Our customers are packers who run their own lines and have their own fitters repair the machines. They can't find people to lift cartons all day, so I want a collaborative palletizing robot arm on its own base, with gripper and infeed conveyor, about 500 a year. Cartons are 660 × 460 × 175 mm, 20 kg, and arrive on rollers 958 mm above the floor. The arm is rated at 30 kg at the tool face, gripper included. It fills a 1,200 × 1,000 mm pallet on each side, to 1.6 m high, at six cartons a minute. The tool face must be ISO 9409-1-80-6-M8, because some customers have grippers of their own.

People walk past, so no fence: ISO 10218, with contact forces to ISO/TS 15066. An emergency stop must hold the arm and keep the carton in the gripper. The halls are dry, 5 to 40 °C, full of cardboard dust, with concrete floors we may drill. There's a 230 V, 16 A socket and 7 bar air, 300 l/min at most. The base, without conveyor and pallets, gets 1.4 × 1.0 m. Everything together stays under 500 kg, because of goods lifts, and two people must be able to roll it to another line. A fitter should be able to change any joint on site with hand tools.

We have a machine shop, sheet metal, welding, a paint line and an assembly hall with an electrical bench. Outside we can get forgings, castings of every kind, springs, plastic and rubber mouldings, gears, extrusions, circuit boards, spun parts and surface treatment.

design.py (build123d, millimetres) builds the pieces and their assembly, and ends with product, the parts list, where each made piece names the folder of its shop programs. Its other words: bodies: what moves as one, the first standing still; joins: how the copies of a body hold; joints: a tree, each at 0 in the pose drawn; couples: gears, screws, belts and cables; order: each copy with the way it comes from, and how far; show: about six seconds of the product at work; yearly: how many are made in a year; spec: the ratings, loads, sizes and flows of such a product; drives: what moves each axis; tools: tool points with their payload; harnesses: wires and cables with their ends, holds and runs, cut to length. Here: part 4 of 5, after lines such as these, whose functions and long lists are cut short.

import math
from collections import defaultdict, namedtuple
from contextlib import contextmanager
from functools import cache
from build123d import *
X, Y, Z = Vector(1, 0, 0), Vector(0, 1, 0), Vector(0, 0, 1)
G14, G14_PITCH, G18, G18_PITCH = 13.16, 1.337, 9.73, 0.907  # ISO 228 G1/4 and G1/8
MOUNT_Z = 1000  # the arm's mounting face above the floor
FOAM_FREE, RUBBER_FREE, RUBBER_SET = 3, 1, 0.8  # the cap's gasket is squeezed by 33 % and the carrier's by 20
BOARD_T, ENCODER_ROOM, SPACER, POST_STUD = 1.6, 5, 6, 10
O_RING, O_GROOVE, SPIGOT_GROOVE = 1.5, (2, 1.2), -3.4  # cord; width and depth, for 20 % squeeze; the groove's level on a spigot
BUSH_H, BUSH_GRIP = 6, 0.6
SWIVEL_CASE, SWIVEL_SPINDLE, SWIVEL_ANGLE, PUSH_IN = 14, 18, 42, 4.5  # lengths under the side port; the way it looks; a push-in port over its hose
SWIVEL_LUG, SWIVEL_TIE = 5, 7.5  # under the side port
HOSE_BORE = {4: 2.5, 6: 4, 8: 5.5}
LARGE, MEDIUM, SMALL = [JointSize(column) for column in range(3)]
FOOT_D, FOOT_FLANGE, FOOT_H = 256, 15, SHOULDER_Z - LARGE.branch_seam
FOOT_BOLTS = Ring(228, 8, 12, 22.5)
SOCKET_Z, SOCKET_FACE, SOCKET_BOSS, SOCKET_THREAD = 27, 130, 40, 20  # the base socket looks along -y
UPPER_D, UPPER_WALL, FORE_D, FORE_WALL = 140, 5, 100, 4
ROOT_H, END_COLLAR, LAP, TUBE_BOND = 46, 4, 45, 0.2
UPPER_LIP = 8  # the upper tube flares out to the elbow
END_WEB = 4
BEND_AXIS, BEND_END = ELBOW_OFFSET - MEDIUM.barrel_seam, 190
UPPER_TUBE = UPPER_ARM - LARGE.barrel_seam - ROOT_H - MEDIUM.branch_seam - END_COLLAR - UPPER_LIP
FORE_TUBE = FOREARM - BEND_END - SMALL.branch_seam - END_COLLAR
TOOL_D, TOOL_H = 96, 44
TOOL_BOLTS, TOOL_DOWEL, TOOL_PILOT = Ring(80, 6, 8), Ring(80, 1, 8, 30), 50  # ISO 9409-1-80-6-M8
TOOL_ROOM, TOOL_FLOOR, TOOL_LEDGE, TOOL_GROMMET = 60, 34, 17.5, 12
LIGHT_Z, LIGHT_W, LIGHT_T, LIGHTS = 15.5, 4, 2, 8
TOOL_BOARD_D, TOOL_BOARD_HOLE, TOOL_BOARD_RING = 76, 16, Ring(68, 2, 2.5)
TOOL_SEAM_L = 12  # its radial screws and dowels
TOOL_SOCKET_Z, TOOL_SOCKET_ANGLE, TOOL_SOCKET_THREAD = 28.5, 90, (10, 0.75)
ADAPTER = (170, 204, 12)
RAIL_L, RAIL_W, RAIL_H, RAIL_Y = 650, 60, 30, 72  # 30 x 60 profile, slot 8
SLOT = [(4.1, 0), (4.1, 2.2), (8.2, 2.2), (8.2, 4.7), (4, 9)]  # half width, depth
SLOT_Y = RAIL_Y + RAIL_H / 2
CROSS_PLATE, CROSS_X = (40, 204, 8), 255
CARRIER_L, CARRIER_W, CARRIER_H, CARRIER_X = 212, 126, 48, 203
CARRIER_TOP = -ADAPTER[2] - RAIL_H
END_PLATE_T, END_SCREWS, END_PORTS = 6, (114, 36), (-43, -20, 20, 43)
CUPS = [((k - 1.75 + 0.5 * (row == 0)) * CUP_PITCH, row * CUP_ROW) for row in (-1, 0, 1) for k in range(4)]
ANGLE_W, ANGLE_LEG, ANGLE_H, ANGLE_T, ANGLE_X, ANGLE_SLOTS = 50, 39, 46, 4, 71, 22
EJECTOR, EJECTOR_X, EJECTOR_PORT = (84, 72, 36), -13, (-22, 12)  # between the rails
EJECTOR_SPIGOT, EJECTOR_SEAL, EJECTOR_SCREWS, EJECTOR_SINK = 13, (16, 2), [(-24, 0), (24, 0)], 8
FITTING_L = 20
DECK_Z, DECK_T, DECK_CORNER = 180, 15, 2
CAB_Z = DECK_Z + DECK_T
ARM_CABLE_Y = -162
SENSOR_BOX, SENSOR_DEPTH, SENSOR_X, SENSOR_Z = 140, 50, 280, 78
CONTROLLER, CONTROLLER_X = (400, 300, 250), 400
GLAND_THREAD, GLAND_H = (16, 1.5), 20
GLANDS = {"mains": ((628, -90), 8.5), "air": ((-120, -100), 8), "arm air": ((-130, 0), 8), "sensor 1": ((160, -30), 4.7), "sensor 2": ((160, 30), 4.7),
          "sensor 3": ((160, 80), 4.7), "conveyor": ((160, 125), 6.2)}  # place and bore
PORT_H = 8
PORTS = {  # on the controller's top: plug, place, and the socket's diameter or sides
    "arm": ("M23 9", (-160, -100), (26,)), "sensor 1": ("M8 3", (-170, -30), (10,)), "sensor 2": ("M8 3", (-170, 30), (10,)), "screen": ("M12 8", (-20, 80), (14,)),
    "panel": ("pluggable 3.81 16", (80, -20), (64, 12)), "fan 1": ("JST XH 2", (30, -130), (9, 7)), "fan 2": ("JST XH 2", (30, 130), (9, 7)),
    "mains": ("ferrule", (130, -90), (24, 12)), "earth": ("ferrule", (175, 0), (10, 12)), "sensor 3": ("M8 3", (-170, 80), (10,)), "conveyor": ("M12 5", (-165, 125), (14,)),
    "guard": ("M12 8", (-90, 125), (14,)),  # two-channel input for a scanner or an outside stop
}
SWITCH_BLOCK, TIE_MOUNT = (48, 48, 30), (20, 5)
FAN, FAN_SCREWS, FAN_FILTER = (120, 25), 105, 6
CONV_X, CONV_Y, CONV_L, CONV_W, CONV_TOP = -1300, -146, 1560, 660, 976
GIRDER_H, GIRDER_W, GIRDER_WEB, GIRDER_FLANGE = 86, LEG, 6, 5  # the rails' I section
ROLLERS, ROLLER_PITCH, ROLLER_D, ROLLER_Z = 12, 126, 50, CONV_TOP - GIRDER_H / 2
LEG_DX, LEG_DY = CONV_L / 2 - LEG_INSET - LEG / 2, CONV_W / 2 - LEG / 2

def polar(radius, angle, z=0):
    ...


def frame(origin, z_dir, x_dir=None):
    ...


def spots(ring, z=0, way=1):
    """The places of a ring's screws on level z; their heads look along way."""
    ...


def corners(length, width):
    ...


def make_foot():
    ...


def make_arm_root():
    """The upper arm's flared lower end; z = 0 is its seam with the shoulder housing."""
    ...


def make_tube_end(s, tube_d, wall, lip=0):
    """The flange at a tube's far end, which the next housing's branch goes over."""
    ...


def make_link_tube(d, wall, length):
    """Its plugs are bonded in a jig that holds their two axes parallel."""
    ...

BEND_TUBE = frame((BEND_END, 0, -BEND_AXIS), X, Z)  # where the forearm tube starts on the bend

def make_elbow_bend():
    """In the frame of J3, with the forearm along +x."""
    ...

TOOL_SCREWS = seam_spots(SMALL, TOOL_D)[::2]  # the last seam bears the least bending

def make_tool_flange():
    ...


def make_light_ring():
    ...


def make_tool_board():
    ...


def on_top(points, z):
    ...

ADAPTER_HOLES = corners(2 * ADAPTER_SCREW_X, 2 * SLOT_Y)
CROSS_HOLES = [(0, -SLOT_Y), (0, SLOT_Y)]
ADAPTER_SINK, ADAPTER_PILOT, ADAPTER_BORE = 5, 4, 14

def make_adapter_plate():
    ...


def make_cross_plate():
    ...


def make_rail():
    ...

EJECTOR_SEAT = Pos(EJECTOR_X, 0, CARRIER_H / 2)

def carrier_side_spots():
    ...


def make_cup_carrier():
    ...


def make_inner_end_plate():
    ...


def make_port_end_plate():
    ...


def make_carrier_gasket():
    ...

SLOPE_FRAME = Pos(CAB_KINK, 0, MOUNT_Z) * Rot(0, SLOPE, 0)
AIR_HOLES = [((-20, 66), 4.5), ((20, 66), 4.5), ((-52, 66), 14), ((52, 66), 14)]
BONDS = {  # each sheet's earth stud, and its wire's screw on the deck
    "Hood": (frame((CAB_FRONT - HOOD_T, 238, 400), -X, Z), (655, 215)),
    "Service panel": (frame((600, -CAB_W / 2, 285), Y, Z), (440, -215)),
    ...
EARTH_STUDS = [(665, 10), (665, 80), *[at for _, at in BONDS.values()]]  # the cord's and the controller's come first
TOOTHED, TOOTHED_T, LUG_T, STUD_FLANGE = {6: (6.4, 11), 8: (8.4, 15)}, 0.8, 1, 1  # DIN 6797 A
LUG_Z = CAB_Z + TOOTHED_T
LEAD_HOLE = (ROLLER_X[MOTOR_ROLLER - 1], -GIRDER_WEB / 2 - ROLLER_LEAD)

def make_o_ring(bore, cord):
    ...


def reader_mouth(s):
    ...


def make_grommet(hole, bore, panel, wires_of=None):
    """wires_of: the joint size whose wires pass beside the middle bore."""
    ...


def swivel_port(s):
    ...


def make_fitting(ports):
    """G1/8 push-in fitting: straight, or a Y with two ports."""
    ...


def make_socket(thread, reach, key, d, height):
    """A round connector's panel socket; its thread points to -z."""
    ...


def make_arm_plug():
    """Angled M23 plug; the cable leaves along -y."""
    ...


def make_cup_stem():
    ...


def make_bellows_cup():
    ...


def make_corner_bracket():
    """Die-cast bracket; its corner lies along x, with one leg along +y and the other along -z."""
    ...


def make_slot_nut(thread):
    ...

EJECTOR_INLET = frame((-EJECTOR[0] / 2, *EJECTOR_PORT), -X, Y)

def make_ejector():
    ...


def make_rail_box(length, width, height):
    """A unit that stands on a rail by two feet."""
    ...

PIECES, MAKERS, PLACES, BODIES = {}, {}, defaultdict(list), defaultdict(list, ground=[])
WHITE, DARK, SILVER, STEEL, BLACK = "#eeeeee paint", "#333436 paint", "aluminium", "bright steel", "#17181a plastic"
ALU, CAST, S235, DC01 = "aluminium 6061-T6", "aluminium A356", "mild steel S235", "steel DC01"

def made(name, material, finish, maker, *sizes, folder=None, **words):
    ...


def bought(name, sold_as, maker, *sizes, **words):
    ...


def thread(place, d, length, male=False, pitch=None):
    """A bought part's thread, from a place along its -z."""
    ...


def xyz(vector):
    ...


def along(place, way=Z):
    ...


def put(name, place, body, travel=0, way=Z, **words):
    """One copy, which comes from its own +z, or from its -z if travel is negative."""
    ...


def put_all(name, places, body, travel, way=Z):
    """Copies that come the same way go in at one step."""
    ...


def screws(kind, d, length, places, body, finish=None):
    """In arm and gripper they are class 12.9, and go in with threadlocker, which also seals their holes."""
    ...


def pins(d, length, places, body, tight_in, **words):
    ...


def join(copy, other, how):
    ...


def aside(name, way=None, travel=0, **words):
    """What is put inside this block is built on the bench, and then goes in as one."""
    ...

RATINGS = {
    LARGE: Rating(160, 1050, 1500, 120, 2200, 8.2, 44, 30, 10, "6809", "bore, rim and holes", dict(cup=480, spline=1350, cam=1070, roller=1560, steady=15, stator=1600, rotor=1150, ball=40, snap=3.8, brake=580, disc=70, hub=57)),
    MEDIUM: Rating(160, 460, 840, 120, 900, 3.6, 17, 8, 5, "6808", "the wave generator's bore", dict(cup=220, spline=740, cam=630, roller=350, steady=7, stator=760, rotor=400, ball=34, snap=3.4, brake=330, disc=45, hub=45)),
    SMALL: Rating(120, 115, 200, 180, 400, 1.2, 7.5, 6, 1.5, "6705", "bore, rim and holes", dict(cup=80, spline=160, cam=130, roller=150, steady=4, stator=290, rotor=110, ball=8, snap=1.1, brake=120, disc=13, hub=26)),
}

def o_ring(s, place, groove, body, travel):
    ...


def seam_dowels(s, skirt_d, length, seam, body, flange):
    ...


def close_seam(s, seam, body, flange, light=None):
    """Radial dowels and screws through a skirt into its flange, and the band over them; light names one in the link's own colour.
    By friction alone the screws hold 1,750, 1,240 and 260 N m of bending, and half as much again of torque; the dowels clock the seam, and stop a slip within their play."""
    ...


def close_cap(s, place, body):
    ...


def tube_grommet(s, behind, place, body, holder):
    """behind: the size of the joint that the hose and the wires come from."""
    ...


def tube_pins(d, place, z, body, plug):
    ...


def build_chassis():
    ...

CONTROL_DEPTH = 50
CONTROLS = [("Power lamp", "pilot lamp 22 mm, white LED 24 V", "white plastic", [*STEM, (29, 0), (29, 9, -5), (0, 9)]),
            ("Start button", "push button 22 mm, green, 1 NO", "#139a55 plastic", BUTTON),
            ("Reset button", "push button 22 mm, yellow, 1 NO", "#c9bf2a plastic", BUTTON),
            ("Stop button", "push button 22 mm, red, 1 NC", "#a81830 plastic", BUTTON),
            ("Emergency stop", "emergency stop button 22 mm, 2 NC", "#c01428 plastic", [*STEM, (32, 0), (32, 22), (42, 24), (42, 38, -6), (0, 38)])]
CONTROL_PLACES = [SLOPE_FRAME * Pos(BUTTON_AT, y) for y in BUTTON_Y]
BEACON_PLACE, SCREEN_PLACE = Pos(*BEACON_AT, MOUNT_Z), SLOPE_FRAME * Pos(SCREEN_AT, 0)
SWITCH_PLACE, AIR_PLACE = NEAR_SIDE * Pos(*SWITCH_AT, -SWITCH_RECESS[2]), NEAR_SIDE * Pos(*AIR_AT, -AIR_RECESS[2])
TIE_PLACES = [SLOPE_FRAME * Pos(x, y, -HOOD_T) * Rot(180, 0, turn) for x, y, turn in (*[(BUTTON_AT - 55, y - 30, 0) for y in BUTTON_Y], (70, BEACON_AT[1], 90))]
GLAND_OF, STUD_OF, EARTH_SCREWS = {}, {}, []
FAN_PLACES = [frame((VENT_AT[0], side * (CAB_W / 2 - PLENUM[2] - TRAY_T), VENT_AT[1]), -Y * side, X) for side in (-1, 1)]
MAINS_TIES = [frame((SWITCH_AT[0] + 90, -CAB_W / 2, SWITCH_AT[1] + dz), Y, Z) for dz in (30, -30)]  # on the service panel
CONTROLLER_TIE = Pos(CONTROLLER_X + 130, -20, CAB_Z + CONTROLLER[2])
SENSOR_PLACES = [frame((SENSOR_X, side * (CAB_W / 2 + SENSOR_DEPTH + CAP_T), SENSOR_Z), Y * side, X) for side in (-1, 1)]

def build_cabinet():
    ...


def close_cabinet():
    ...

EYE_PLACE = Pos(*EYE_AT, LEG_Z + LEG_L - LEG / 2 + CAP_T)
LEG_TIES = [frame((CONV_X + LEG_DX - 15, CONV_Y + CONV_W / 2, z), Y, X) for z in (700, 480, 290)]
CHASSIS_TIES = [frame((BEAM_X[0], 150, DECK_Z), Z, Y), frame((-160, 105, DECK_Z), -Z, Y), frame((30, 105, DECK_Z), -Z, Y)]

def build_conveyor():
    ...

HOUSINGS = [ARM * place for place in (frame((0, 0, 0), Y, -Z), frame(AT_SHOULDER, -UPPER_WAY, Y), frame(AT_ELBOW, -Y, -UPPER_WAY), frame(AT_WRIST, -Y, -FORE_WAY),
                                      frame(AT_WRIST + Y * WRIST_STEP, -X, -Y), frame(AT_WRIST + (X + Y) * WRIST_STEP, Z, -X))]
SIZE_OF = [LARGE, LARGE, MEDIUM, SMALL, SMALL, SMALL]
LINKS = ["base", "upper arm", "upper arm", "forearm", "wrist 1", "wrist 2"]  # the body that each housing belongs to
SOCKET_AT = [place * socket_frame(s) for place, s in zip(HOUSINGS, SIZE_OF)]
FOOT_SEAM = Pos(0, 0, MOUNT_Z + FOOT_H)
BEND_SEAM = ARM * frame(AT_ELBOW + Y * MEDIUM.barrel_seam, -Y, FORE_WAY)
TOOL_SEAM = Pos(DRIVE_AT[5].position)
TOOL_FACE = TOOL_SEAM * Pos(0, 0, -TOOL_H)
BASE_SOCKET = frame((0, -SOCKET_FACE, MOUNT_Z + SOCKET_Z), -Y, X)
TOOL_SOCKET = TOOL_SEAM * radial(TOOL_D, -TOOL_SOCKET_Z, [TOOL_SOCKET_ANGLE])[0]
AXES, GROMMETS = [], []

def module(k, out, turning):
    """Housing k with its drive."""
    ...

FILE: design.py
def build_arm():
    with aside("foot", Z, 40):
        put(made("Foot", CAST, "#dedfe1 paint", make_foot), Pos(0, 0, MOUNT_Z), "ground")
        threads = [thread(Pos(), SOCKET_THREAD, 10, True, 1.5), thread(Pos(0, 0, 14), 23, 10, True, 1)]
        put(bought("Base socket", "M23 panel socket with leads, 9 pins: 4 power of 28 A, 4 signal, and a leading earth contact on its shell", make_socket, SOCKET_THREAD, 10, 27, 23, 14, material="brass", finish="nickel", grams=60, threads=threads), BASE_SOCKET, "ground", 20)
    screws("ISO4762", FOOT_BOLTS.thread, 35, spots(FOOT_BOLTS, MOUNT_Z + FOOT_FLANGE), "ground")
    put(bought("Arm plug", "M23 angled plug, 9 pins: 4 power of 28 A, 4 signal and earth", make_arm_plug, material="brass", finish="nickel", grams=130, threads=[thread(Pos(0, 0, 14), 23, 10, False, 1)]), BASE_SOCKET, "ground", 20)
    for k, (seam, below) in enumerate(((FOOT_SEAM, "ground"), (SOCKET_AT[0], "base"))):
        with aside(f"J{k + 1} module", along(seam), 40):
            module(k, seam, below)
        close_seam(LARGE, seam, below, AXES[k].flange, "Foot band" if k == 0 else None)
    body, start = "upper arm", SOCKET_AT[1] * Pos(0, 0, ROOT_H)
    with aside("upper tube", along(start), 40):
        root = put(made("Arm root", ALU, WHITE, make_arm_root), SOCKET_AT[1], body)
        tube_grommet(LARGE, LARGE, SOCKET_AT[1] * Pos(0, 0, 10), body, root)
        o_ring(LARGE, SOCKET_AT[1], SPIGOT_GROOVE, body, -30)
        tube = join(put(made("Upper tube", ALU, WHITE, make_link_tube, UPPER_D, UPPER_WALL, UPPER_TUBE), start, body, LAP + 5), root, "glue")
        end = join(put(made("Upper tube end", ALU, WHITE, make_tube_end, MEDIUM, UPPER_D, UPPER_WALL, UPPER_LIP), SOCKET_AT[2], body, -LAP - 5), tube, "glue")
        tube_grommet(MEDIUM, LARGE, SOCKET_AT[2] * Pos(0, 0, END_WEB) * Rot(180, 0, 0), body, end)
        o_ring(MEDIUM, SOCKET_AT[2], SPIGOT_GROOVE, body, -30)
        for z, plug in ((LAP / 2, root), (UPPER_TUBE - LAP / 2, end)):
            tube_pins(UPPER_D, start, z, body, plug)
    close_seam(LARGE, SOCKET_AT[1], body, root)
    with aside("J3 module", along(start), 40):
        module(2, BEND_SEAM, "forearm")
    close_seam(MEDIUM, SOCKET_AT[2], body, end, "Upper arm band")
    body, start = "forearm", BEND_SEAM * BEND_TUBE
    with aside("forearm tube", -along(BEND_SEAM), 40):
        bend = put(made("Elbow bend", CAST, WHITE, make_elbow_bend), BEND_SEAM, body)
        tube = join(put(made("Forearm tube", ALU, WHITE, make_link_tube, FORE_D, FORE_WALL, FORE_TUBE), start, body, LAP + 5), bend, "glue")
        end = join(put(made("Forearm tube end", ALU, WHITE, make_tube_end, SMALL, FORE_D, FORE_WALL), SOCKET_AT[3], body, -LAP - 5), tube, "glue")
        tube_grommet(SMALL, MEDIUM, SOCKET_AT[3] * Pos(0, 0, END_WEB) * Rot(180, 0, 0), body, end)
        o_ring(SMALL, SOCKET_AT[3], SPIGOT_GROOVE, body, -30)
        for z, plug in ((LAP / 2, bend), (FORE_TUBE - LAP / 2, end)):
            tube_pins(FORE_D, start, z, body, plug)
    close_seam(MEDIUM, BEND_SEAM, body, AXES[2].flange)
    for k, out, turning in ((3, SOCKET_AT[4], "wrist 1"), (4, SOCKET_AT[5], "wrist 2"), (5, TOOL_SEAM, "tool")):
        with aside(f"J{k + 1} module", -along(SOCKET_AT[k]), 30):
            module(k, out, turning)
        close_seam(SMALL, SOCKET_AT[k], LINKS[k], end if k == 3 else AXES[k - 1].flange)
    with aside("tool flange", -Z, 30):
        flange = put(made("Tool flange", ALU, "chrome", make_tool_flange), TOOL_SEAM, "tool")
        d, pitch = TOOL_SOCKET_THREAD
        put(bought("Tool socket", "M8 panel socket with leads, 8 pins", make_socket, d, 10, 12, 8, 8, material="brass", finish="nickel", grams=8, threads=[thread(Pos(), d, 10, True, pitch)]), TOOL_SOCKET, "tool", 20)
        grommet = bought("Tool grommet", "rubber grommet 12 x 6", make_grommet, TOOL_GROMMET, SMALL.hose[1], END_WEB, material="rubber NBR", finish="black rubber", grams=1)
        join(put(grommet, TOOL_SEAM * Pos(0, 0, -TOOL_FLOOR - END_WEB), "tool", -20), flange, "snap")
        put(made("Tool board", "FR4", "green", make_tool_board), TOOL_SEAM * Pos(0, 0, -TOOL_LEDGE), "tool", 30)
        screws("ISO4762", 2.5, 6, [TOOL_SEAM * p for p in spots(TOOL_BOARD_RING, BOARD_T - TOOL_LEDGE)], "tool")
        put(made("Light ring", "silicone", "#58c8e8 plastic", make_light_ring), TOOL_SEAM * Pos(0, 0, -LIGHT_Z), "tool", 30)
    seam_dowels(SMALL, TOOL_D, TOOL_SEAM_L, TOOL_SEAM, "tool", AXES[5].flange)
    screws("ISO10642", SMALL.seam_screws[1], TOOL_SEAM_L, [TOOL_SEAM * p for p in TOOL_SCREWS], "tool")
    for s, place, body in zip(SIZE_OF, HOUSINGS, LINKS):
        close_cap(s, place, body)


# ---------------------------------------------------------------- gripper
RAIL_BOXES = [("Junction box", "M8 distribution box, 24 V, 3 ports", (50, 36, 44), (128, -RAIL_Y + RAIL_H / 2)),
              ("Vacuum switch", "vacuum switch, two channels, 24 V, push-in ports", (28, 24, 34), (-130, RAIL_Y - RAIL_H / 2))]
CARRIERS = [TOOL_FACE * Rot(0, 0, turn) * Pos(CARRIER_X, 0, CARRIER_TOP - CARRIER_H / 2) for turn in (0, 180)]


def slot_nuts(d, places):
    """Nuts that slide along a rail to the places, which lie on its face."""
    nut = bought(f"Slot nut M{d}", f"slot nut, slot 8, M{d}", make_slot_nut, d, material="steel", finish="zinc steel", grams=7, threads=[thread(Pos(0, 0, 1.8), d, 5.8)])
    return [(nut, place * Pos(0, 0, -SLOT[1][1])) for place in places]


def build_cluster(at, ports):
    put(made("Cup carrier", "aluminium 6063-T6", SILVER, make_cup_carrier), at, "tool")
    for side, name, maker in ((-1, "Inner end plate", make_inner_end_plate), (1, "Port end plate", make_port_end_plate)):
        end = at * frame((side * CARRIER_L / 2, 0, 0), X * side, Y * side)
        put(made("Carrier gasket", "rubber NBR", "black rubber", make_carrier_gasket), end, "tool", 10)
        put(made(name, ALU, "#1c1d1f paint", maker), end * Pos(0, 0, RUBBER_SET), "tool", 10)
        screws("ISO7380", 4, 16, [end * p for p in on_top(corners(*END_SCREWS), RUBBER_SET + END_PLATE_T)], "tool")
    screws("ISO4026", 8, 6, [end * Pos(y, 0, END_PLATE_T) for y in END_PORTS], "tool")
    sold_as, cups = "long-neck carton suction cup 50 mm, two folds, silicone, on a G1/4 stem with sealing ring and check valve", [at * p for p in on_top(CUPS, -CARRIER_H / 2)]
    put_all(bought("Cup stem", sold_as, make_cup_stem, material="aluminium", finish=SILVER, grams=9, threads=[thread(Pos(0, 0, 8), G14, 8, True, G14_PITCH)]), cups, "tool", 20, -Z)
    put_all(bought("Bellows cup", sold_as, make_bellows_cup, material="silicone rubber", finish="#e6e6e6 rubber", grams=18), cups, "tool", 20, -Z)
    sold_as = "flange-mounted three-stage vacuum ejector, 300 l/min of suction from 115 of air at 3 bar, with normally open 24 V 2 W valve on an NPN input, blow-off, check valve, filter and silencer"
    place, threads = at * EJECTOR_SEAT, [thread(EJECTOR_INLET, G18, 8, False, G18_PITCH)]
    put(bought("Ejector seal", "ORING {}x{}".format(*EJECTOR_SEAL), make_o_ring, *EJECTOR_SEAL), place * Pos(0, 0, 0.4 * EJECTOR_SEAL[1]), "tool", 10)
    put(bought("Ejector", sold_as, make_ejector, material="aluminium", finish=SILVER, grams=330, threads=threads), place, "tool", 20)
    screws("ISO4762", 5, 35, [place * p for p in on_top(EJECTOR_SCREWS, EJECTOR[2] - EJECTOR_SINK)], "tool")
    kind = "Y" if ports == 2 else "Straight"
    put(bought(f"{kind} fitting", f"{kind} push-in fitting G1/8 to 6 mm", make_fitting, ports, material="brass", finish="nickel", grams=12 * ports, threads=[thread(Pos(), G18, 6, True, G18_PITCH)]), place * EJECTOR_INLET, "tool", 10)
    bracket = bought("Corner bracket", "die-cast corner bracket 39 x 46 x 50 for slot 8", make_corner_bracket, material="aluminium", finish=SILVER, grams=52)
    put_all(bracket, [at * Rot(0, 0, turn) * Pos(x, CARRIER_W / 2, CARRIER_H / 2) for turn in (0, 180) for x in (-ANGLE_X, ANGLE_X)], "tool", 10, Y)
    screws("ISO4762", 4, 10, [at * p * Pos(0, 0, ANGLE_T) for p in carrier_side_spots()], "tool")


def build_gripper():
    top = -ADAPTER[2]
    cross = [(side * CROSS_X + x, y) for side in (-1, 1) for x, y in CROSS_HOLES]
    feet = [(x + side * (size[0] / 2 + 5.5), y) for _, _, size, (x, y) in RAIL_BOXES for side in (-1, 1)]
    under = [frame((side * CARRIER_X + x, y, CARRIER_TOP), -Z, X) for side in (-1, 1) for x, y in corners(2 * ANGLE_X, 2 * SLOT_Y)]
    with aside("gripper", -Z, 30):
        plate = put(made("Adapter plate", ALU, SILVER, make_adapter_plate), TOOL_FACE, "tool")
        pins(TOOL_DOWEL.thread, 16, [TOOL_FACE * p for p in spots(TOOL_DOWEL, -9)], "tool", plate)
        put_all(made("Rail", "aluminium 6063-T6", SILVER, make_rail), [TOOL_FACE * Pos(0, side * RAIL_Y, top - RAIL_H / 2) for side in (-1, 1)], "tool", 10, -Z)
        nuts = slot_nuts(6, on_top(ADAPTER_HOLES + cross, top) + under) + slot_nuts(4, on_top(feet, top))
        for nut, place in sorted(nuts, key=lambda item: abs(item[1].position.X)):
            put(nut, TOOL_FACE * place, "tool", math.copysign(RAIL_L / 2 + 10, place.position.X) - place.position.X, X)
        screws("ISO4762", 6, 20, [TOOL_FACE * p for p in on_top(ADAPTER_HOLES, 0)], "tool")
        for k, at in enumerate(CARRIERS, 1):
            with aside(f"cluster {k}", -Z, 50):
                build_cluster(at, 3 - k)  # the first passes the air on to the second
        screws("ISO4762", 6, 12, [TOOL_FACE * p * Pos(0, 0, ANGLE_T) for p in under], "tool")
        put_all(made("Cross plate", ALU, SILVER, make_cross_plate), [TOOL_FACE * Pos(side * CROSS_X, 0, top) for side in (-1, 1)], "tool", 10)
        screws("ISO4762", 6, 16, [TOOL_FACE * p for p in on_top(cross, top + CROSS_PLATE[2])], "tool")
        for name, sold_as, size, at in RAIL_BOXES:
            put(bought(name, sold_as, make_rail_box, *size, material="aluminium", finish="#d4d5d7 paint", grams=90), TOOL_FACE * Pos(*at, top), "tool", 10)
        screws("ISO4762", 4, 10, [TOOL_FACE * p for p in on_top(feet, top + 4)], "tool")
    screws("ISO4762", 8, 20, [TOOL_FACE * p for p in spots(TOOL_BOLTS, ADAPTER_SINK + top, -1)], "tool")


build_chassis()
build_cabinet()
build_arm()
build_gripper()
close_cabinet()
build_conveyor()


# ================================================================ wiring
# 230 V 15 A: cord, gland, isolator, controller. The earth goes to the deck, and from there by a wire each to the controller, the hood and the four panels.
# 48 V drive rail, 36 A without end and 90 A for 2 s: controller, its contactors, arm cable, base socket, then from board to board. It feeds the bridges only (motors of 44, 17 and 7.5 A).
#   The trunk is AWG18 on Mini-Fit contacts of 9 A. Ten a pole run as far as J2, with 3.6 A each, and 9 at the 90 A limit; six go on to the elbow, with 3.3 A, and 7 at its peak.
#   There a 10 A fuse guards the wrist's two AWG22 on Micro-Fit contacts of 5 A. The elbow's motor has two Mega-Fit contacts of 20 A a phase, and a wrist's one VH contact of 10.
#   0 V is earthed in the controller and nowhere else: in the arm it touches no metal. The foot is earthed by the arm cable's own core.
# 48 V control rail, 3 A: controller, its safety relay, and two wires of its own to the tool board. On each drive board, behind a 0.5 A fuse, it alone feeds
#   the brake coil, the gate drivers (12 V), the encoders (5 V) and the processor. The RS-485 pair runs with it.
#   The emergency stop, or the guard input, brakes the arm and then opens both rails, each in hardware. The brakes close and the gates go dead, whatever the motors feed back.
#   To free someone, the reset button is held with a joint chosen on the screen: the control rail alone comes on, and that brake lifts without drive power.
# 24 V 5 A: controller, to screen, buttons, lamps, fans, pallet sensors, and the motor roller, which the carton sensor stops.
# 24 V 1 A: tool board, to the light ring, and through the tool socket to each ejector's valve and the vacuum switch.
# Air 7 bar, 230 l/min: inlet hose, filter-regulator, up the pedestal, through each joint's shaft and swivel, to the two ejectors, where 3 bar are left.
#   The rails lie along the carton, so every lip is 11 or more inside its edge. Against its leak they hold 25 kPa: 660 N on the 24 cups, for the 20 kg that the payload leaves beside the gripper.
#   That is twice what the carton asks at 3 m/s2 sideways with a friction of 0.5, and it still holds at 11.
#   Their valves are open without current, so an emergency stop keeps the carton on the cups.
HARNESSES = []
HOSES = {d: {"kind": f"PU hose {d}x{bore}", "d": d, "from": "a", "to": "b"} for d, bore in HOSE_BORE.items()}
BUS_AMPS, CONTROL_AMPS = (36, 30, 20, 8, 6, 3), 2.4  # rms into each joint; on the control rail
TOOL_PINS = ["+48V", "+48V", "A", "GND", "GND", "B"]
TOOL_CORES = [("+24V", "brown", 0.13), ("GND", "blue", 0.13), ("OUT1", "black", 0.02), ("+24V", "red", 0.13), ("GND", "violet", 0.13), ("OUT2", "grey", 0.02), ("IN1", "white", 0.01), ("IN2", "pink", 0.01)]
MOTOR_WIRE = {LARGE: ("AWG12 PTFE", 2, 2.9), MEDIUM: ("AWG16 PTFE", 2, 2.1), SMALL: ("AWG18 PTFE", 1, 1.8)}  # size, wires a phase, pitch


def spot(place, *point):
    return [round(v, 2) for v in (place * Pos(*point)).position]


def route(place, *points):
    return [spot(place, *point) for point in points]


def lead(copy, by, place, point, out, row=None, **words):
    return {"on": copy, "by": by, "at": spot(place, *point), "out": xyz(along(place, out)), **({"row": xyz(along(place, row))} if row else {}), **words}


def hold(place, way=Z, **holder):
    return {**holder, "at": spot(place, 0, 0, 0), "along": xyz(along(place, way))}


def harness(name, after, ends, holds, runs, wires=(), cables=()):
    """Each 0 in a run takes the harness's next free length."""
    lengths = iter(FREE_LENGTHS.get(name, ()))
    cut = lambda run: [next(lengths, 0) if item == 0 else item for item in run]
    HARNESSES.append({"name": name, "after": after, "ends": ends, "holds": holds, "runs": [{**run, "via": cut(run["via"])} if isinstance(run, dict) else cut(run) for run in runs],
                      "wires": list(wires), "cables": list(cables)})


def cable(kind, d, cores):
    """cores: net, colour and amps from pin 1 on, or None for an empty pin."""
    return {"kind": kind, "d": d, "from": "a", "to": "b", "cores": [[core[0], str(pin), str(pin), *core[1:]] for pin, core in enumerate(cores, 1) if core]}


def port_cores(amps, signal, second=None):
    """An M8 port to IEC 61076-2-104: +24 V on pin 1, a second signal on 2, 0 V on 3 and the signal on 4."""
    return [("+24V", "brown", amps), second and (second, "white", 0.02), ("GND", "blue", amps), (signal, "black", 0.02)]


def wire_drive(name, a):
    s, edge, top = a.size, a.size.board_d / 2 + 4, a.size.z_board + BOARD_T
    (size, count, pitch), plug = MOTOR_WIRE[s], top + s.motor_plug_h
    reach, rated = edge + 3 * (pitch - 1.5), {"amps": 23} if s is LARGE else {}  # a Mega-Fit contact on AWG12
    phases = [(phase, colour, k + 1 + 3 * n) for k, (phase, colour) in enumerate(zip("UVW", ("brown", "black", "grey"))) for n in range(count)]
    harness(f"{name} motor", a.stator, {"a": lead(a.stator, "lead", a.at, (2.5 - s.stator[0] / 2, 0, s.z_ball + 1), -X, -Y, pitch=pitch), "b": {"board": a.board, "ref": "J3", **rated, "after": a.bracket, "keyed": "white housing"}}, {},
            [["a", 0, *route(a.at, (-reach, 0, s.z_brake + 4), (-reach, 0, plug - 6), (-(reach + s.motor_plug_r) / 2, 0, plug + 2 + 2.5 * pitch)), "b"]],
            [[phase, f"a.{k}", f"b.{pin}", f"{size} {colour}", RATINGS[s].amps / count] for k, (phase, colour, pin) in enumerate(phases, 1)])
    x = s.lead_x[1]
    harness(f"{name} brake", a.bracket, {"a": lead(a.brake, "lead", a.at, (x + 4, -math.sqrt(s.brake[0] ** 2 / 4 - (x + 4) ** 2), s.z_brake + 8), -Y, X, pitch=1), "b": {"board": a.board, "ref": "J5"}}, {},
            [{"via": ["a", 0, spot(a.at, x + 3, 1 - edge, s.z_reader), "b"], "cover": "twisted"}], [[net, f"a.{k}", f"b.{k}", f"AWG26 PTFE {colour}", 0.25] for k, net, colour in ((1, "+48V_JOINT", "red"), (2, "BRAKE", "black"))])
    signals = zip(("+5V", "GND", "SCK", "MISO", "CS_MOTOR", "CS_OUTPUT"), ("red", "black", "orange", "violet", "white", "grey"))
    harness(f"{name} encoder", a.bracket, {"a": lead(a.reader, "JST GH 6", a.at, reader_mouth(s) + Z * s.z_reader, -Y, X), "b": {"board": a.board, "ref": "J4"}}, {},
            [["a", 0, spot(a.at, s.lead_x[0] / 2, -edge - 1, s.z_reader + 5), "b"]], [[net, f"a.{k}", f"b.{k}", f"AWG28 PTFE {colour}", 0.03] for k, (net, colour) in enumerate(signals, 1)])


def bus_pins(count):
    return ["+48V"] * count + ["+48V_CTL", "A"] + ["GND"] * count + ["+48V_CTL", "B"]


def bus_wires(k):
    """Fine-stranded torsion wires into joint k. A and B are twisted together, with a lay of 15 mm."""
    count = SIZE_OF[k].bus_wires[0]
    power, amps = "AWG18" if count > 2 else "AWG22", round(BUS_AMPS[k] / count, 2)
    kinds = {"+48V": (power, "red", amps), "GND": (power, "black", amps), "+48V_CTL": ("AWG26", "orange", CONTROL_AMPS / 2), "A": ("AWG28", "twisted white", 0.05), "B": ("AWG28", "twisted blue", 0.05)}
    fused = {"+48V": "+48V_WRIST>+48V"} if k and SIZE_OF[k - 1] is MEDIUM else {}
    spare = LARGE.bus_wires[0] - count if SIZE_OF[k] is MEDIUM else 0  # the first places in each row of the shoulder's plug stay empty
    start = lambda pin: pin + spare * (1 if pin <= count + 2 else 2)
    return [[fused.get(net, net), f"a.{start(pin)}", f"b.{pin}", "{} PTFE flex {}".format(*kinds[net]), kinds[net][2]] for pin, net in enumerate(bus_pins(count), 1)]


def tool_wires():
    """The tool board takes the control rail and the pair."""
    wires = sorted((wire for wire in bus_wires(5) if wire[0] != "+48V"), key=lambda wire: TOOL_PINS.index(wire[0].removesuffix("_CTL")))
    return [[net if net == to else f"{net}>{to}", start, f"b.{pin}", kind.replace("AWG22", "AWG26"), min(amps, 0.5)] for pin, (to, (net, start, _, kind, amps)) in enumerate(zip(TOOL_PINS, wires), 1)]


def bus_plug(a, socket, **words):
    return {"board": a.board, "ref": f"J{socket}", **words}


def plug_top(s, socket):
    """A Mini-Fit stands higher than a Micro-Fit."""
    return s.z_board + (23 if s.bus_wires[socket - 1] > 2 else 17)


def through_shaft(a):
    """From the bush in the output flange, beside the hose along the wire tube to the tie, and over to the board: end, holds, and the top of that last loop."""
    s = a.size
    x = -(s.swivel_d + s.bundle) / 2 - 0.3
    holds = {"bush": hold(a.at * Pos(-s.beside, 0, s.dish[1] + BUSH_H / 2), by=a.bush), "tie": hold(a.at * Pos(x, 0, s.z_port - SWIVEL_TIE), tie=a.swivel)}
    return bus_plug(a, 2, fitted_in_place=True, keyed="labelled OUT"), holds, spot(a.at, 0.7 * x, s.plug_r[1] / 2, plug_top(s, 2) + min(0.45 * s.plug_r[1], 13))


def side_way(s):
    """How far out leads pass a board, and the level of the housing's other mouth."""
    return s.board_d / 2 + s.board_gap, s.branch_seam if s.drive_in_branch else s.barrel_seam


def to_mouth(a):
    """From the board, past the motor, to the middle of the housing's other mouth: end and way."""
    s = a.size
    (edge, middle), plug = side_way(s), s.plug_r[0]
    return bus_plug(a, 1, **({"after": a.bracket} if s.drive_in_branch else {})), route(a.at, ((edge + plug) / 2, 0, plug_top(s, 1) + min(1 + 0.4 * (edge - plug), 14)), (edge, 0, s.z_board + 4), (edge + 2, 0, middle + 22), (edge + 20, 0, middle + 1))


def braided(*via):
    """Wires are sleeved in the long tubes; in the shafts they stay loose, to twist."""
    return {"via": list(via), "cover": "braid"}


def wire_arm():
    for k, a in enumerate(AXES, 1):
        wire_drive(f"J{k}", a)
    pigtail = lambda copy, place, r, count=8: lead(copy, "lead", place, (0, 0, -10), -Z, pins={str(k + 1): spot(place, *polar(r, 360 * k / count, -10)) for k in range(count)})
    grommets = [hold(place * Pos(-behind.beside, 0), by=copy) for copy, place, behind in GROMMETS]
    shafts, mouths = [through_shaft(a) for a in AXES], [to_mouth(a) for a in AXES]
    end, holds, loop = shafts[0]
    harness("Base bus", "@J1 module", {"a": pigtail("Base socket-1", BASE_SOCKET, 5, len(bus_wires(0))), "b": end}, holds, [["a", 0, *route(Pos(0, 0, MOUNT_Z + SOCKET_Z), (0, -60, 0), (0, -12, 14)), "bush", 0, "tie", 0, loop, "b"]], bus_wires(0))
    end, holds, loop = shafts[1]
    harness("Shoulder bus", "@J2 module", {"a": mouths[0][0], "b": end}, holds, [["a", 0, *mouths[0][1], "bush", 0, "tie", 0, loop, "b"]], bus_wires(1))
    harness("Upper arm bus", "@J3 module", {"a": mouths[1][0], "b": {**mouths[2][0], "fitted_in_place": True}}, {"root": grommets[0], "top": grommets[1]},
            [["a", 0, *mouths[1][1], "root"], braided("root", 0, "top"), ["top", 0, *mouths[2][1][::-1], "b"]], bus_wires(2))
    end, holds, loop = shafts[2]
    harness("Forearm bus", "@J4 module", {"a": end, "b": {**mouths[3][0], "fitted_in_place": True}}, {**holds, "end": grommets[2]},
            [["a", 0, loop, "tie", 0, "bush"], braided("bush", 0, *route(BEND_SEAM, (15, 0, -45), (90, 0, -BEND_AXIS)), "end"), ["end", 0, *mouths[3][1][::-1], "b"]], bus_wires(3))
    for k in (4, 5):
        end, holds, loop = shafts[k - 1]
        harness(f"Wrist bus {k - 3}", f"@J{k + 1} module", {"a": end, "b": mouths[k][0]}, holds, [["a", 0, loop, "tie", 0, "bush", 0, *mouths[k][1][::-1], "b"]], bus_wires(k))
    end, holds, loop = shafts[5]
    harness("Tool bus", "@J6 module", {"a": end, "b": {"board": "Tool board-1", "ref": "J1"}}, holds, [["a", 0, loop, "tie", 0, "bush", 0, spot(TOOL_SEAM, 0, -4, -9), "b"]], tool_wires())
    harness("Tool socket", "Tool board-1", {"a": {"board": "Tool board-1", "ref": "J2", "fitted_in_place": True}, "b": pigtail("Tool socket-1", TOOL_SOCKET, 1.6)}, {},
            [["a", 0, *route(TOOL_SEAM, (0, 9, 4 - TOOL_LEDGE), (0, 3, -3 - TOOL_LEDGE), (0, 12, -TOOL_SOCKET_Z)), "b"]], [[net, f"a.{k}", f"b.{k}", f"AWG28 PTFE {colour}", amps] for k, (net, colour, amps) in enumerate(TOOL_CORES, 1)])
    wire_gripper()


def wire_gripper():
    box, gauge = (TOOL_FACE * Pos(*at, -ADAPTER[2]) for *_, at in RAIL_BOXES)
    box_face, gauge_face = RAIL_BOXES[0][2][1] / 2, -RAIL_BOXES[1][2][1] / 2
    port = lambda k: lead("Junction box-1", "M8 4", box, (16 * k, box_face, 16), Y, keyed="numbered")
    harness("Gripper cable", "@gripper", {"a": lead("Tool socket-1", "M8 8", TOOL_SOCKET, (0, 0, 8), Z), "b": lead("Junction box-1", "lead", box, (0, box_face, 32), Y)}, {},
            [["a", 0, *route(TOOL_FACE, (25, 110, 17), (95, 80, 20), (127, 10, 20)), "b"]], cables=[cable("8x0.14 cable", 4.5, TOOL_CORES)])
    harness("Vacuum switch", "Vacuum switch-1", {"a": port(0), "b": lead("Vacuum switch-1", "lead", gauge, (0, gauge_face, 28), -Y)}, {},
            [["a", 0, *route(TOOL_FACE, (120, 20, 0), (85, 34, -18), (-85, 30, -18), (-120, 18, 4)), "b"]], cables=[cable("4x0.14 cable", 3.5, port_cores(0.05, "IN1", "IN2"))])
    ways = ([(104, 16, 1), (90, 14, -18), (100, -8, -22)], [(136, 20, 2), (105, 30, -30), (0, 18, -28)])
    hoses = ([(-112, 16, -2), (-70, 0, -32), (90, 6, -34)], [(-132, 6, 6), (-100, -20, -8), (-112, -16, -30)])
    for k, at in enumerate(CARRIERS):
        ejector, end, side = f"Ejector-{k + 1}", at * Pos(EJECTOR_X - EJECTOR[0] / 2, 0, CARRIER_H / 2), 2 * k - 1
        harness(f"Valve {k + 1}", "Vacuum switch-1", {"a": port(side), "b": lead(ejector, "lead", end, (0, -8, 22), -X)}, {},
                [["a", 0, *route(TOOL_FACE, *ways[k]), "b"]], cables=[cable("3x0.25 cable", 3.5, port_cores(0.1, f"OUT{k + 1}"))])
        harness(f"Vacuum hose {k + 1}", "Vacuum switch-1", {"a": lead("Vacuum switch-1", "fitting", gauge, (-7 * side, gauge_face, 18), -Y), "b": lead(ejector, "fitting", end, (0, 8, 10), -X)}, {},
                [["a", 0, *route(TOOL_FACE, *hoses[k]), "b"]], cables=[HOSES[4]])


def gland(name):
    return {"gland": hold(Pos(*GLANDS[name][0], CAB_Z + GLAND_H - 4), by=GLAND_OF[name])}


def air_port(k, **words):
    return lead("Air unit-1", "fitting", AIR_PLACE, (*AIR_HOLES[2 + k][0], -8), -Z, **words)


def pipe_arm():
    """Each hose has both its ends on one link, so that only the swivels turn."""
    spindles = [lead(a.spindle, "fitting", a.at, (0, 0, a.size.z_port - SWIVEL_CASE - SWIVEL_SPINDLE), -Z, after=a.spindle) for a in AXES]  # plugged on the bench
    ports = [lead(a.swivel, "fitting", a.at * Pos(0, 0, a.size.z_port) * swivel_port(a.size), (0, 0, 0), Z, **({"after": a.swivel} if a.size.drive_in_branch else {})) for a in AXES]
    bushes = [hold(a.at * Pos(0, 0, a.size.dish[1] + BUSH_H / 2), by=a.bush) for a in AXES]
    root, top, end = (hold(place, by=copy) for copy, place, _ in GROMMETS)
    ways = []  # from each side port, round the board's edge, toward the housing's other mouth
    for a in AXES:
        s, (edge, middle) = a.size, side_way(a.size)
        ways.append(route(a.at, polar(edge - s.hose[0], SWIVEL_ANGLE, s.z_port - s.hose[0]), polar(edge, SWIVEL_ANGLE, s.z_board - 4), polar(edge + 2, SWIVEL_ANGLE / 2, middle + 16), polar(edge + 22, 4, middle + 2)))
    hose = lambda name, after, d, first, second, holds, *via: harness(f"{name} air", after, {"a": first, "b": second}, holds, [["a", 0, *via, "b"]], cables=[HOSES[d]])
    # One length from J1 to the regulator: it is fed down the pedestal while J1 hangs over the foot, and drawn on from under the deck as J1 is lowered.
    hose("Base", "@J1 module", 8, air_port(1, after="@near side"), spindles[0], gland("arm air") | {"bush": bushes[0]},
         [40, -125, 640], [-60, -110, 680], [-125, -20, 520], [-130, 0, 300], "gland", 0, [-115, 0, 135], [-65, 0, 110], [-15, 0, 135], [0, 0, 200], [0, 0, MOUNT_Z - 60], [0, 0, MOUNT_Z], "bush", 0)
    hose("Shoulder", "@J2 module", 8, ports[0], spindles[1], {"bush": bushes[1]}, *ways[0], "bush", 0)
    hose("Upper arm", "@J3 module", 8, ports[1], ports[2], {"root": root, "top": top}, *ways[1], "root", 0, "top", 0, *ways[2][::-1])
    hose("Forearm", "@J4 module", 6, spindles[2], ports[3], {"bush": bushes[2], "end": end}, "bush", 0, *route(BEND_SEAM, (18, 0, -45), (90, 0, -BEND_AXIS)), "end", 0, *ways[3][::-1])
    for k in (4, 5):
        hose(f"Wrist {k - 3}", f"@J{k + 1} module", 6, spindles[k - 1], ports[k], {"bush": bushes[k - 1]}, "bush", 0, *ways[k][::-1])
    inlets = [at * EJECTOR_SEAT * EJECTOR_INLET for at in CARRIERS]
    branch = lambda side: lead("Y fitting-1", "fitting", inlets[0], (5.5 * side, 0, FITTING_L), Z)
    holds = {"bush": bushes[5], "floor": hold(TOOL_SEAM * Pos(0, 0, -TOOL_FLOOR - END_WEB / 2), by="Tool grommet-1")}
    hose("Tool", "@gripper", 6, spindles[5], branch(1), holds, "bush", 0, "floor", 0, *route(TOOL_FACE, (6, -1, -28), (45, -10, -36)))
    hose("Gripper", "Vacuum switch-1", 6, branch(-1), lead("Straight fitting-1", "fitting", inlets[1], (0, 0, FITTING_L), Z), {}, *route(TOOL_FACE, (50, -26, -44), (-40, 10, -46)))


def sensor_cable(name, signal):
    return cable("3x0.34 cable", GLANDS[name][1], [("+24V", "brown", 0.03), (signal, "black", 0.01), ("0V", "blue", 0.03)])

def wire_cabinet():
    top, after = Pos(CONTROLLER_X, 0, CAB_Z + CONTROLLER[2] + PORT_H), "@near side"
    port = lambda name, **words: lead("Controller-1", PORTS[name][0], top, (*PORTS[name][1], 0), Z, X, **words)
    outside = lambda name: {"by": "open", "at": [*GLANDS[name][0], DECK_Z - 60], "out": [0, 0, 1]}
    block = SWITCH_PLACE * Pos(0, 0, -CONTROL_DEPTH - SWITCH_BLOCK[2])
    ends = {"a": outside("mains"), "b": {"by": "strip", "at": [*GLANDS["mains"][0], CAB_Z + 70], "along": [0, 0, 1]}, "in": lead("Isolator block-1", "ferrule", block, (0, 14, 0), -Z, X, pitch=14),
            "earth": lead(EARTH_SCREWS[0], "ring M8", Pos(*EARTH_STUDS[0], LUG_Z), (0, 0, 0), -Y, Z)}
    mains = [("L", "brown", 15), ("N", "blue", 15), ("PE", "green-yellow", 0)]
    # What leads to a side panel has a loop that lets the panel be stood 300 mm off; the mains wires are sleeved there, and held at both ends of it.
    bridges = [{"bridge": hold(place * Pos(0, 0, TIE_MOUNT[1] + 4), Y, tie=f"Tie bridge-{k}")} for k, place in enumerate(MAINS_TIES, 1)]
    loop = {"via": ["b", 0, [640, -90, 520], [640, -70, 680], [640, -160, 720], [635, -235, 640], "bridge"], "cover": "sleeve"}
    harness("Mains", after, ends, gland("mains") | bridges[0], [["a", 0, "gland", 0, "b"], loop, ["bridge", 0, [562, -235, 622], [555, -140, 615], [525, -120, 608], "in"], ["b", 0, [650, -50, 290], [665, -30, 215], "earth"]],
            [[net, f"b.{k}", to, f"2.5 mm2 600 V {colour}", amps] for k, ((net, colour, amps), to) in enumerate(zip(mains, ("in.1", "in.2", "earth.1")), 1)], [cable("3x2.5 mains cable", GLANDS["mains"][1], mains)])
    loop = {"via": ["bridge", 0, [625, -225, 565], [600, -100, 570], [570, 50, 550], [535, 50, 475], "tie"], "cover": "sleeve"}
    harness("Switched mains", after, {"a": lead("Isolator block-1", "ferrule", block, (0, -14, 0), -Z, X, pitch=14), "b": port("mains", pitch=10)},
            bridges[1] | {"tie": hold(CONTROLLER_TIE * Pos(0, 0, TIE_MOUNT[1] + 4), Y, tie="Controller-1")},
            [["a", 0, [525, -120, 575], [555, -140, 568], [562, -235, 562], "bridge"], loop, ["tie", 0, [530, -50, 480], [530, -72, 500], "b"]],
            [[f"{net} switched", f"a.{k}", f"b.{k}", f"2.5 mm2 600 V {colour}", amps] for k, (net, colour, amps) in enumerate(mains[:2], 1)])
    harness("Earth", after, {"a": lead(EARTH_SCREWS[1], "ring M8", Pos(*EARTH_STUDS[1], LUG_Z), (0, 0, 0), -X, Z), "b": port("earth")}, {}, [["a", 0, [620, 70, 240], [615, 20, 450], [595, 5, 495], "b"]],
            [["PE", "a.1", "b.1", "2.5 mm2 600 V green-yellow"]])
    # Pins 1 to 4 are the power contacts, each spliced to five of the socket's leads, and 5 to 8 the signal contacts; all are insulated from the shell. Pin 9, the earth, is on the shell.
    cores = [("+48V", "red 4 mm2", BUS_AMPS[0] / 2), ("GND", "black 4 mm2", BUS_AMPS[0] / 2)] * 2 + [("+48V_CTL", "orange 0.5 mm2", CONTROL_AMPS / 2)] * 2 + [("A", "white 0.25 mm2", 0.05), ("B", "blue 0.25 mm2", 0.05)]
    cores.append(("PE", "green-yellow 4 mm2", 0))
    plug = {"on": "Base socket-1", "drawn": "Arm plug-1", "by": PORTS["arm"][0], "at": [0, ARM_CABLE_Y, MOUNT_Z + SOCKET_Z - 20], "out": [0, 0, -1]}
    harness("Arm cable", "Arm plug-1", {"a": port("arm", fitted_in_place=True), "b": plug}, {}, [["a", 0, [215, -105, 640], [20, ARM_CABLE_Y, 850], [0, ARM_CABLE_Y, 960], "b"]], cables=[cable("9x4 hybrid cable, the data pair twisted and screened apart", 15, cores)])
    harness("Screen cable", after, {"a": port("screen"), "b": lead("Screen case-1", "M12 8", SCREEN_PLACE, (0, 60, -30), -Z)}, {}, [["a", 0, [400, 80, 680], "b"]],
            cables=[cable("8x0.25 screened cable", 6, [("+24V", "brown", 0.8), ("0V", "blue", 0.8), ("TX+", "white", 0), ("TX-", "orange", 0), ("RX+", "yellow", 0), ("RX-", "violet", 0)])])
    circuits = [("POWER LAMP", "POWER LAMP 0V"), ("START 24V", "START"), ("RESET 24V", "RESET"), ("STOP 24V", "STOP"), ("ESTOP A OUT", "ESTOP A IN", "ESTOP B OUT", "ESTOP B IN"), ("RED", "AMBER", "GREEN", "STATUS 0V")]
    units = [*zip((name for name, *_ in CONTROLS), CONTROL_PLACES), ("Status lamp", BEACON_PLACE)]
    ends = {"a": port("panel"), **{f"c{k}": lead(f"{name}-1", "ferrule", place, (0, 0, -CONTROL_DEPTH), -Z, Y, pitch=4.5) for k, (name, place) in enumerate(units)}}
    holds = {f"t{k}": hold(place * Pos(0, 0, TIE_MOUNT[1] + 4), Y, tie=f"Tie mount-{k + 1}") for k, place in enumerate(TIE_PLACES)}
    runs = [{"via": ["a", 0, [520, -60, 660], spot(TIE_PLACES[0], 0, 30, 45), "t0"], "cover": "spiral"}, ["t0", 0, "t1", 0, "t2", 0, "t3", 0, "t4"],
            *[[f"t{k}", 0, spot(place, -20, 0, -CONTROL_DEPTH - 24), f"c{k}"] for k, place in enumerate(CONTROL_PLACES)], {"via": ["t4", 0, spot(SLOPE_FRAME, 340, 185, -12), "t5"], "cover": "spiral"}, ["t5", 0, spot(BEACON_PLACE, 25, 0, -CONTROL_DEPTH - 28), "c5"]]
    pairs = [(net, f"c{k}.{pin}") for k, nets in enumerate(circuits) for pin, net in enumerate(nets, 1)]
    harness("Panel", after, ends, holds, runs, [[net, f"a.{k}", to, "0.5 mm2 " + ("yellow" if "ESTOP" in net else "blue"), 0.05] for k, (net, to) in enumerate(pairs, 1)])
    for k, side in enumerate((-1, 1)):
        name, (x, y) = f"sensor {k + 1}", GLANDS[f"sensor {k + 1}"][0]
        harness(f"Fan {k + 1}", (after, "@far side")[k], {"a": port(f"fan {k + 1}"), "b": lead(f"Fan-{k + 1}", "lead", FAN_PLACES[k], (-40, side * FAN[0] / 2, 18), Y * side, X, pitch=1.6)}, {},
                [{"via": ["a", 0, [415, side * 130, 600], [400, side * 170, 660], [420, side * 210, 590], "b"], "cover": "twisted"}], [["+24V", "a.1", "b.1", "AWG24 red", 0.2], ["0V", "a.2", "b.2", "AWG24 black", 0.2]])
        harness(name.title(), "@cabinet", {"a": lead(f"Pallet sensor-{k + 1}", "lead", SENSOR_PLACES[k], (0, 0, -36), -Z), "b": port(name, fitted_in_place=True, keyed="numbered")}, gland(name),
                [["a", 0, [SENSOR_X - 10, side * 165, SENSOR_Z], [x + 15, y + side * 15, 120], "gland", 0, [x, y, 490], [x + 35, y, 535], "b"]],
                cables=[sensor_cable(name, "PALLET")])
    harness("Air inlet", after, {"a": outside("air"), "b": air_port(0)}, gland("air"), [["a", 0, "gland", 0, [-160, -70, 400], [-150, -50, 590], [-80, -110, 610], "b"]], cables=[HOSES[8]])
    for (name, (stud, at)), screw in zip(BONDS.items(), EARTH_SCREWS[2:]):
        foot, way = Vector(*at, LUG_Z), Vector(stud.position.X - at[0], stud.position.Y - at[1]).normalized()
        ends = {"a": lead(screw, "ring M8", Pos(foot), (0, 0, 0), way, Z), "b": lead(STUD_OF[name], "ring M6", stud, (0, 0, STUD_FLANGE + TOOTHED_T), -X, Z)}
        harness(f"{name} earth", "@cabinet", ends, {}, [["a", 0, xyz(foot + way * 30 + Z * 30), spot(stud, -60, 0, 25), "b"]], [["PE", "a.1", "b.1", "2.5 mm2 600 V green-yellow"]])
    wire_conveyor(port)


def wire_conveyor(port):
    """The roller's cable leaves the rail through a grommet, and is tied beside the sensor's down the leg and along the chassis. Both get their plugs in the cabinet."""
    ties = lambda side: {f"t{k}": hold(place * Pos(3 * side, 0, TIE_MOUNT[1] + 4), Y, tie=f"Tie mount-{len(TIE_PLACES) + k + 1}") for k, place in enumerate(LEG_TIES + CHASSIS_TIES)}
    onward = lambda y, side: ["t0", 0, "t1", 0, "t2", 0, [-575, 205, 215 + 3 * side], [-520, 205, 198 + 3 * side], [-500, 160 + 3 * side, 192], "t3", 0, [-300, 125 + 3 * side, 165], "t4", 0, "t5",
                              0, [120, (105 + y) / 2, 135], "gland", 0, [160, y, 490], [197, y, 545], "b"]
    eyelet = Pos(CONV_X, CONV_Y + LEG_DY, ROLLER_Z) * Pos(*LEAD_HOLE)
    drive = [("+24V", "brown", 2.5), ("REVERSE", "white", 0.01), ("0V", "blue", 2.5), ("FAULT", "black", 0.01), ("SPEED", "grey", 0.01)]
    harness("Motor roller", "Dock plate-1", {"a": lead("Motor roller axle-1", "lead", eyelet, (0, 0, -7), -Z), "b": port("conveyor", fitted_in_place=True)},
            ties(1) | gland("conveyor") | {"rail": hold(eyelet * Pos(0, 0, (GIRDER_FLANGE - GIRDER_H) / 2), by="Rail grommet-1")},
            [["a", 0, "rail", 0, [-715, 150, 830], [-640, 195, 775], *onward(GLANDS["conveyor"][0][1], 1)]], cables=[cable("5x0.5 cable", GLANDS["conveyor"][1], drive)])
    harness("Carton sensor", "Dock plate-1", {"a": lead("Carton sensor-1", "lead", EYE_PLACE, (0, 0, -36), -Z), "b": port("sensor 3", fitted_in_place=True, keyed="numbered")}, ties(-1) | gland("sensor 3"),
            [["a", 0, [-665, 110, 765], [-635, 195, 760], *onward(GLANDS["sensor 3"][0][1], -1)]], cables=[sensor_cable("sensor 3", "CARTON")])


FREE_LENGTHS = {  # mm between a harness's ends and holds, in turn
    "J1 motor": [125], "J1 brake": [55], "J1 encoder": [27], "J2 motor": [125], "J2 brake": [60], "J2 encoder": [27], "J3 motor": [105], "J3 brake": [45],
    "J3 encoder": [24], "J4 motor": [85], "J4 brake": [35], "J4 encoder": [22], "J5 motor": [85], "J5 brake": [35], "J5 encoder": [22], "J6 motor": [85],
    "J6 brake": [35], "J6 encoder": [22], "Base bus": [160, 191, 60], "Shoulder bus": [175, 192, 60], "Upper arm bus": [185, 673, 155],
    "Forearm bus": [55, 172, 735, 130], "Wrist bus 1": [35, 133, 135], "Wrist bus 2": [35, 132, 135], "Tool bus": [35, 133, 58], "Tool socket": [65],
    "Gripper cable": [255], "Vacuum switch": [335], "Valve 1": [135], "Vacuum hose 1": [320], "Valve 2": [345], "Vacuum hose 2": [160],
    "Mains": [92, 54.5, 720, 235, 300], "Switched mains": [235, 520, 130], "Earth": [395], "Arm cable": [600], "Screen cable": [385],
    "Panel": [545, 75, 80, 80, 80, 125, 125, 125, 125, 125, 405, 145], "Fan 1": [450], "Sensor 1": [395, 425], "Fan 2": [450], "Sensor 2": [395, 425],
    "Air inlet": [94, 605], "Hood earth": [240], "Service panel earth": [400], "Vent panel earth": [400], "Front panel earth": [330], "Rear panel earth": [330],
    "Motor roller": [33.5, 262, 223, 193, 262, 315, 193, 200, 440], "Carton sensor": [245, 223, 193, 268, 315, 193, 205, 445], "Base air": [750, 1175, 151.5], "Shoulder air": [205, 151.5],
    "Upper arm air": [210, 673, 170], "Forearm air": [132.5, 735, 135], "Wrist 1 air": [99, 140], "Wrist 2 air": [99, 140], "Tool air": [99, 43, 170],
    "Gripper air": [280],
}
wire_arm()
wire_cabinet()
pipe_arm()


def copies(name):
    maker, sizes = MAKERS[name]
    piece = maker(*sizes)
    return [place * piece for place in PLACES[name]]


if __name__ == "__main__":
    assembly = Compound(children=[
        *copies("Cross beam"),  # Cross beam
        *copies("Side beam"),  # Side beam
        *copies("Dock cap"),  # Dock cap
        *copies("Castor pad"),  # Castor pad
        *copies("Beam cap"),  # Beam cap
        *copies("Fork plate"),  # Fork plate
        *copies("Sensor box"),  # Sensor box
        *copies("Sensor plate"),  # Sensor plate
        *copies("Dock pad"),  # Dock pad
        *copies("Deck"),  # Deck
        *copies("Pedestal"),  # Pedestal
        *copies("Top plate"),  # Top plate
        *copies("Pin 8x24"),  # Pin 8x24
        *copies("Castor"),  # Castor
        *copies("Cap screw M6x12"),  # Cap screw M6x12
        *copies("Hose bush"),  # Hose bush
        *copies("Anchor jack"),  # Anchor jack
        *copies("Anchor lug"),  # Anchor lug
        *copies("Controller"),  # Controller
        *copies("Cap screw M8x16"),  # Cap screw M8x16
        *copies("Earth lock washer M8"),  # Earth lock washer M8
        *copies("Cap screw M8x12"),  # Cap screw M8x12
        *copies("Gland 8.5"),  # Gland 8.5
        *copies("Gland 8"),  # Gland 8
        *copies("Gland 4.7"),  # Gland 4.7
        *copies("Gland 6.2"),  # Gland 6.2
        *copies("Pallet sensor"),  # Pallet sensor
        *copies("Panel nut M18"),  # Panel nut M18
        *copies("Hood"),  # Hood
        *copies("Clinch nut M4"),  # Clinch nut M4
        *copies("Cleat"),  # Cleat
        *copies("Side frame"),  # Side frame
        *copies("Clinch nut M5"),  # Clinch nut M5
        *copies("Earth stud"),  # Earth stud
        *copies("Earth lock washer M6"),  # Earth lock washer M6
        *copies("Nut M6"),  # Nut M6
        *copies("Power lamp"),  # Power lamp
        *copies("Panel nut M22"),  # Panel nut M22
        *copies("Start button"),  # Start button
        *copies("Reset button"),  # Reset button
        *copies("Stop button"),  # Stop button
        *copies("Emergency stop"),  # Emergency stop
        *copies("Status lamp"),  # Status lamp
        *copies("Screen case"),  # Screen case
        *copies("Screen glass"),  # Screen glass
        *copies("Button screw M4x8"),  # Button screw M4x8
        *copies("Hood grommet"),  # Hood grommet
        *copies("Tie mount"),  # Tie mount
        *copies("Foot"),  # Foot
        *copies("Base socket"),  # Base socket
        *copies("Cap screw M12x35"),  # Cap screw M12x35
        *copies("Arm plug"),  # Arm plug
        *copies("Shoulder housing"),  # Shoulder housing
        *copies("Output flange 50"),  # Output flange 50
        *copies("O-ring 50"),  # O-ring 50
        *copies("Retaining ring 50"),  # Retaining ring 50
        *copies("Output seal 50"),  # Output seal 50
        *copies("Inner shim 50"),  # Inner shim 50
        *copies("Outer shim 50"),  # Outer shim 50
        *copies("Output bearing 50 inner ring"),  # Output bearing 50 inner ring
        *copies("Output bearing 50 outer ring"),  # Output bearing 50 outer ring
        *copies("Gear case 50"),  # Gear case 50
        *copies("Cap screw M4x12"),  # Cap screw M4x12
        *copies("Clamp disc 50"),  # Clamp disc 50
        *copies("Flexspline 50"),  # Flexspline 50
        *copies("Circular spline 50"),  # Circular spline 50
        *copies("Wire tube 50"),  # Wire tube 50
        *copies("V-ring 50"),  # V-ring 50
        *copies("Motor housing 50"),  # Motor housing 50
        *copies("Input seal 50"),  # Input seal 50
        *copies("Stator 50"),  # Stator 50
        *copies("Rotor shaft 50"),  # Rotor shaft 50
        *copies("Rotor 50"),  # Rotor 50
        *copies("Rotor bearing 50 inner ring"),  # Rotor bearing 50 inner ring
        *copies("Rotor bearing 50 outer ring"),  # Rotor bearing 50 outer ring
        *copies("Snap ring 50"),  # Snap ring 50
        *copies("Wave spring 50"),  # Wave spring 50
        *copies("Rear plate 50"),  # Rear plate 50
        *copies("Standoff M3x20"),  # Standoff M3x20
        *copies("Wave generator 50"),  # Wave generator 50
        *copies("Cap screw M6x40"),  # Cap screw M6x40
        *copies("Brake hub 50"),  # Brake hub 50
        *copies("Brake 50"),  # Brake 50
        *copies("Brake disc 50"),  # Brake disc 50
        *copies("Cap screw M4x20"),  # Cap screw M4x20
        *copies("Motor encoder ring 50"),  # Motor encoder ring 50
        *copies("Set screw M2x6"),  # Set screw M2x6
        *copies("Encoder reader 50"),  # Encoder reader 50
        *copies("Tube bearing 50 inner ring"),  # Tube bearing 50 inner ring
        *copies("Tube bearing 50 outer ring"),  # Tube bearing 50 outer ring
        *copies("Standoff M3x6"),  # Standoff M3x6
        *copies("Output encoder ring 50"),  # Output encoder ring 50
        *copies("Heat block"),  # Heat block
        *copies("Cap screw M4x25"),  # Cap screw M4x25
        *copies("Thermal pad"),  # Thermal pad
        *copies("Drive board 50"),  # Drive board 50
        *copies("Cap screw M3x6"),  # Cap screw M3x6
        *copies("Cable bracket 50"),  # Cable bracket 50
        *copies("Air swivel 50"),  # Air swivel 50
        *copies("Air swivel spindle 50"),  # Air swivel spindle 50
        *copies("Cable bush 50"),  # Cable bush 50
        *copies("Pin 5x10"),  # Pin 5x10
        *copies("Cap screw M6x25"),  # Cap screw M6x25
        *copies("Pull dowel 8x20"),  # Pull dowel 8x20
        *copies("Countersunk screw M6x20"),  # Countersunk screw M6x20
        *copies("Foot band"),  # Foot band
        *copies("Shoulder band"),  # Shoulder band
        *copies("Arm root"),  # Arm root
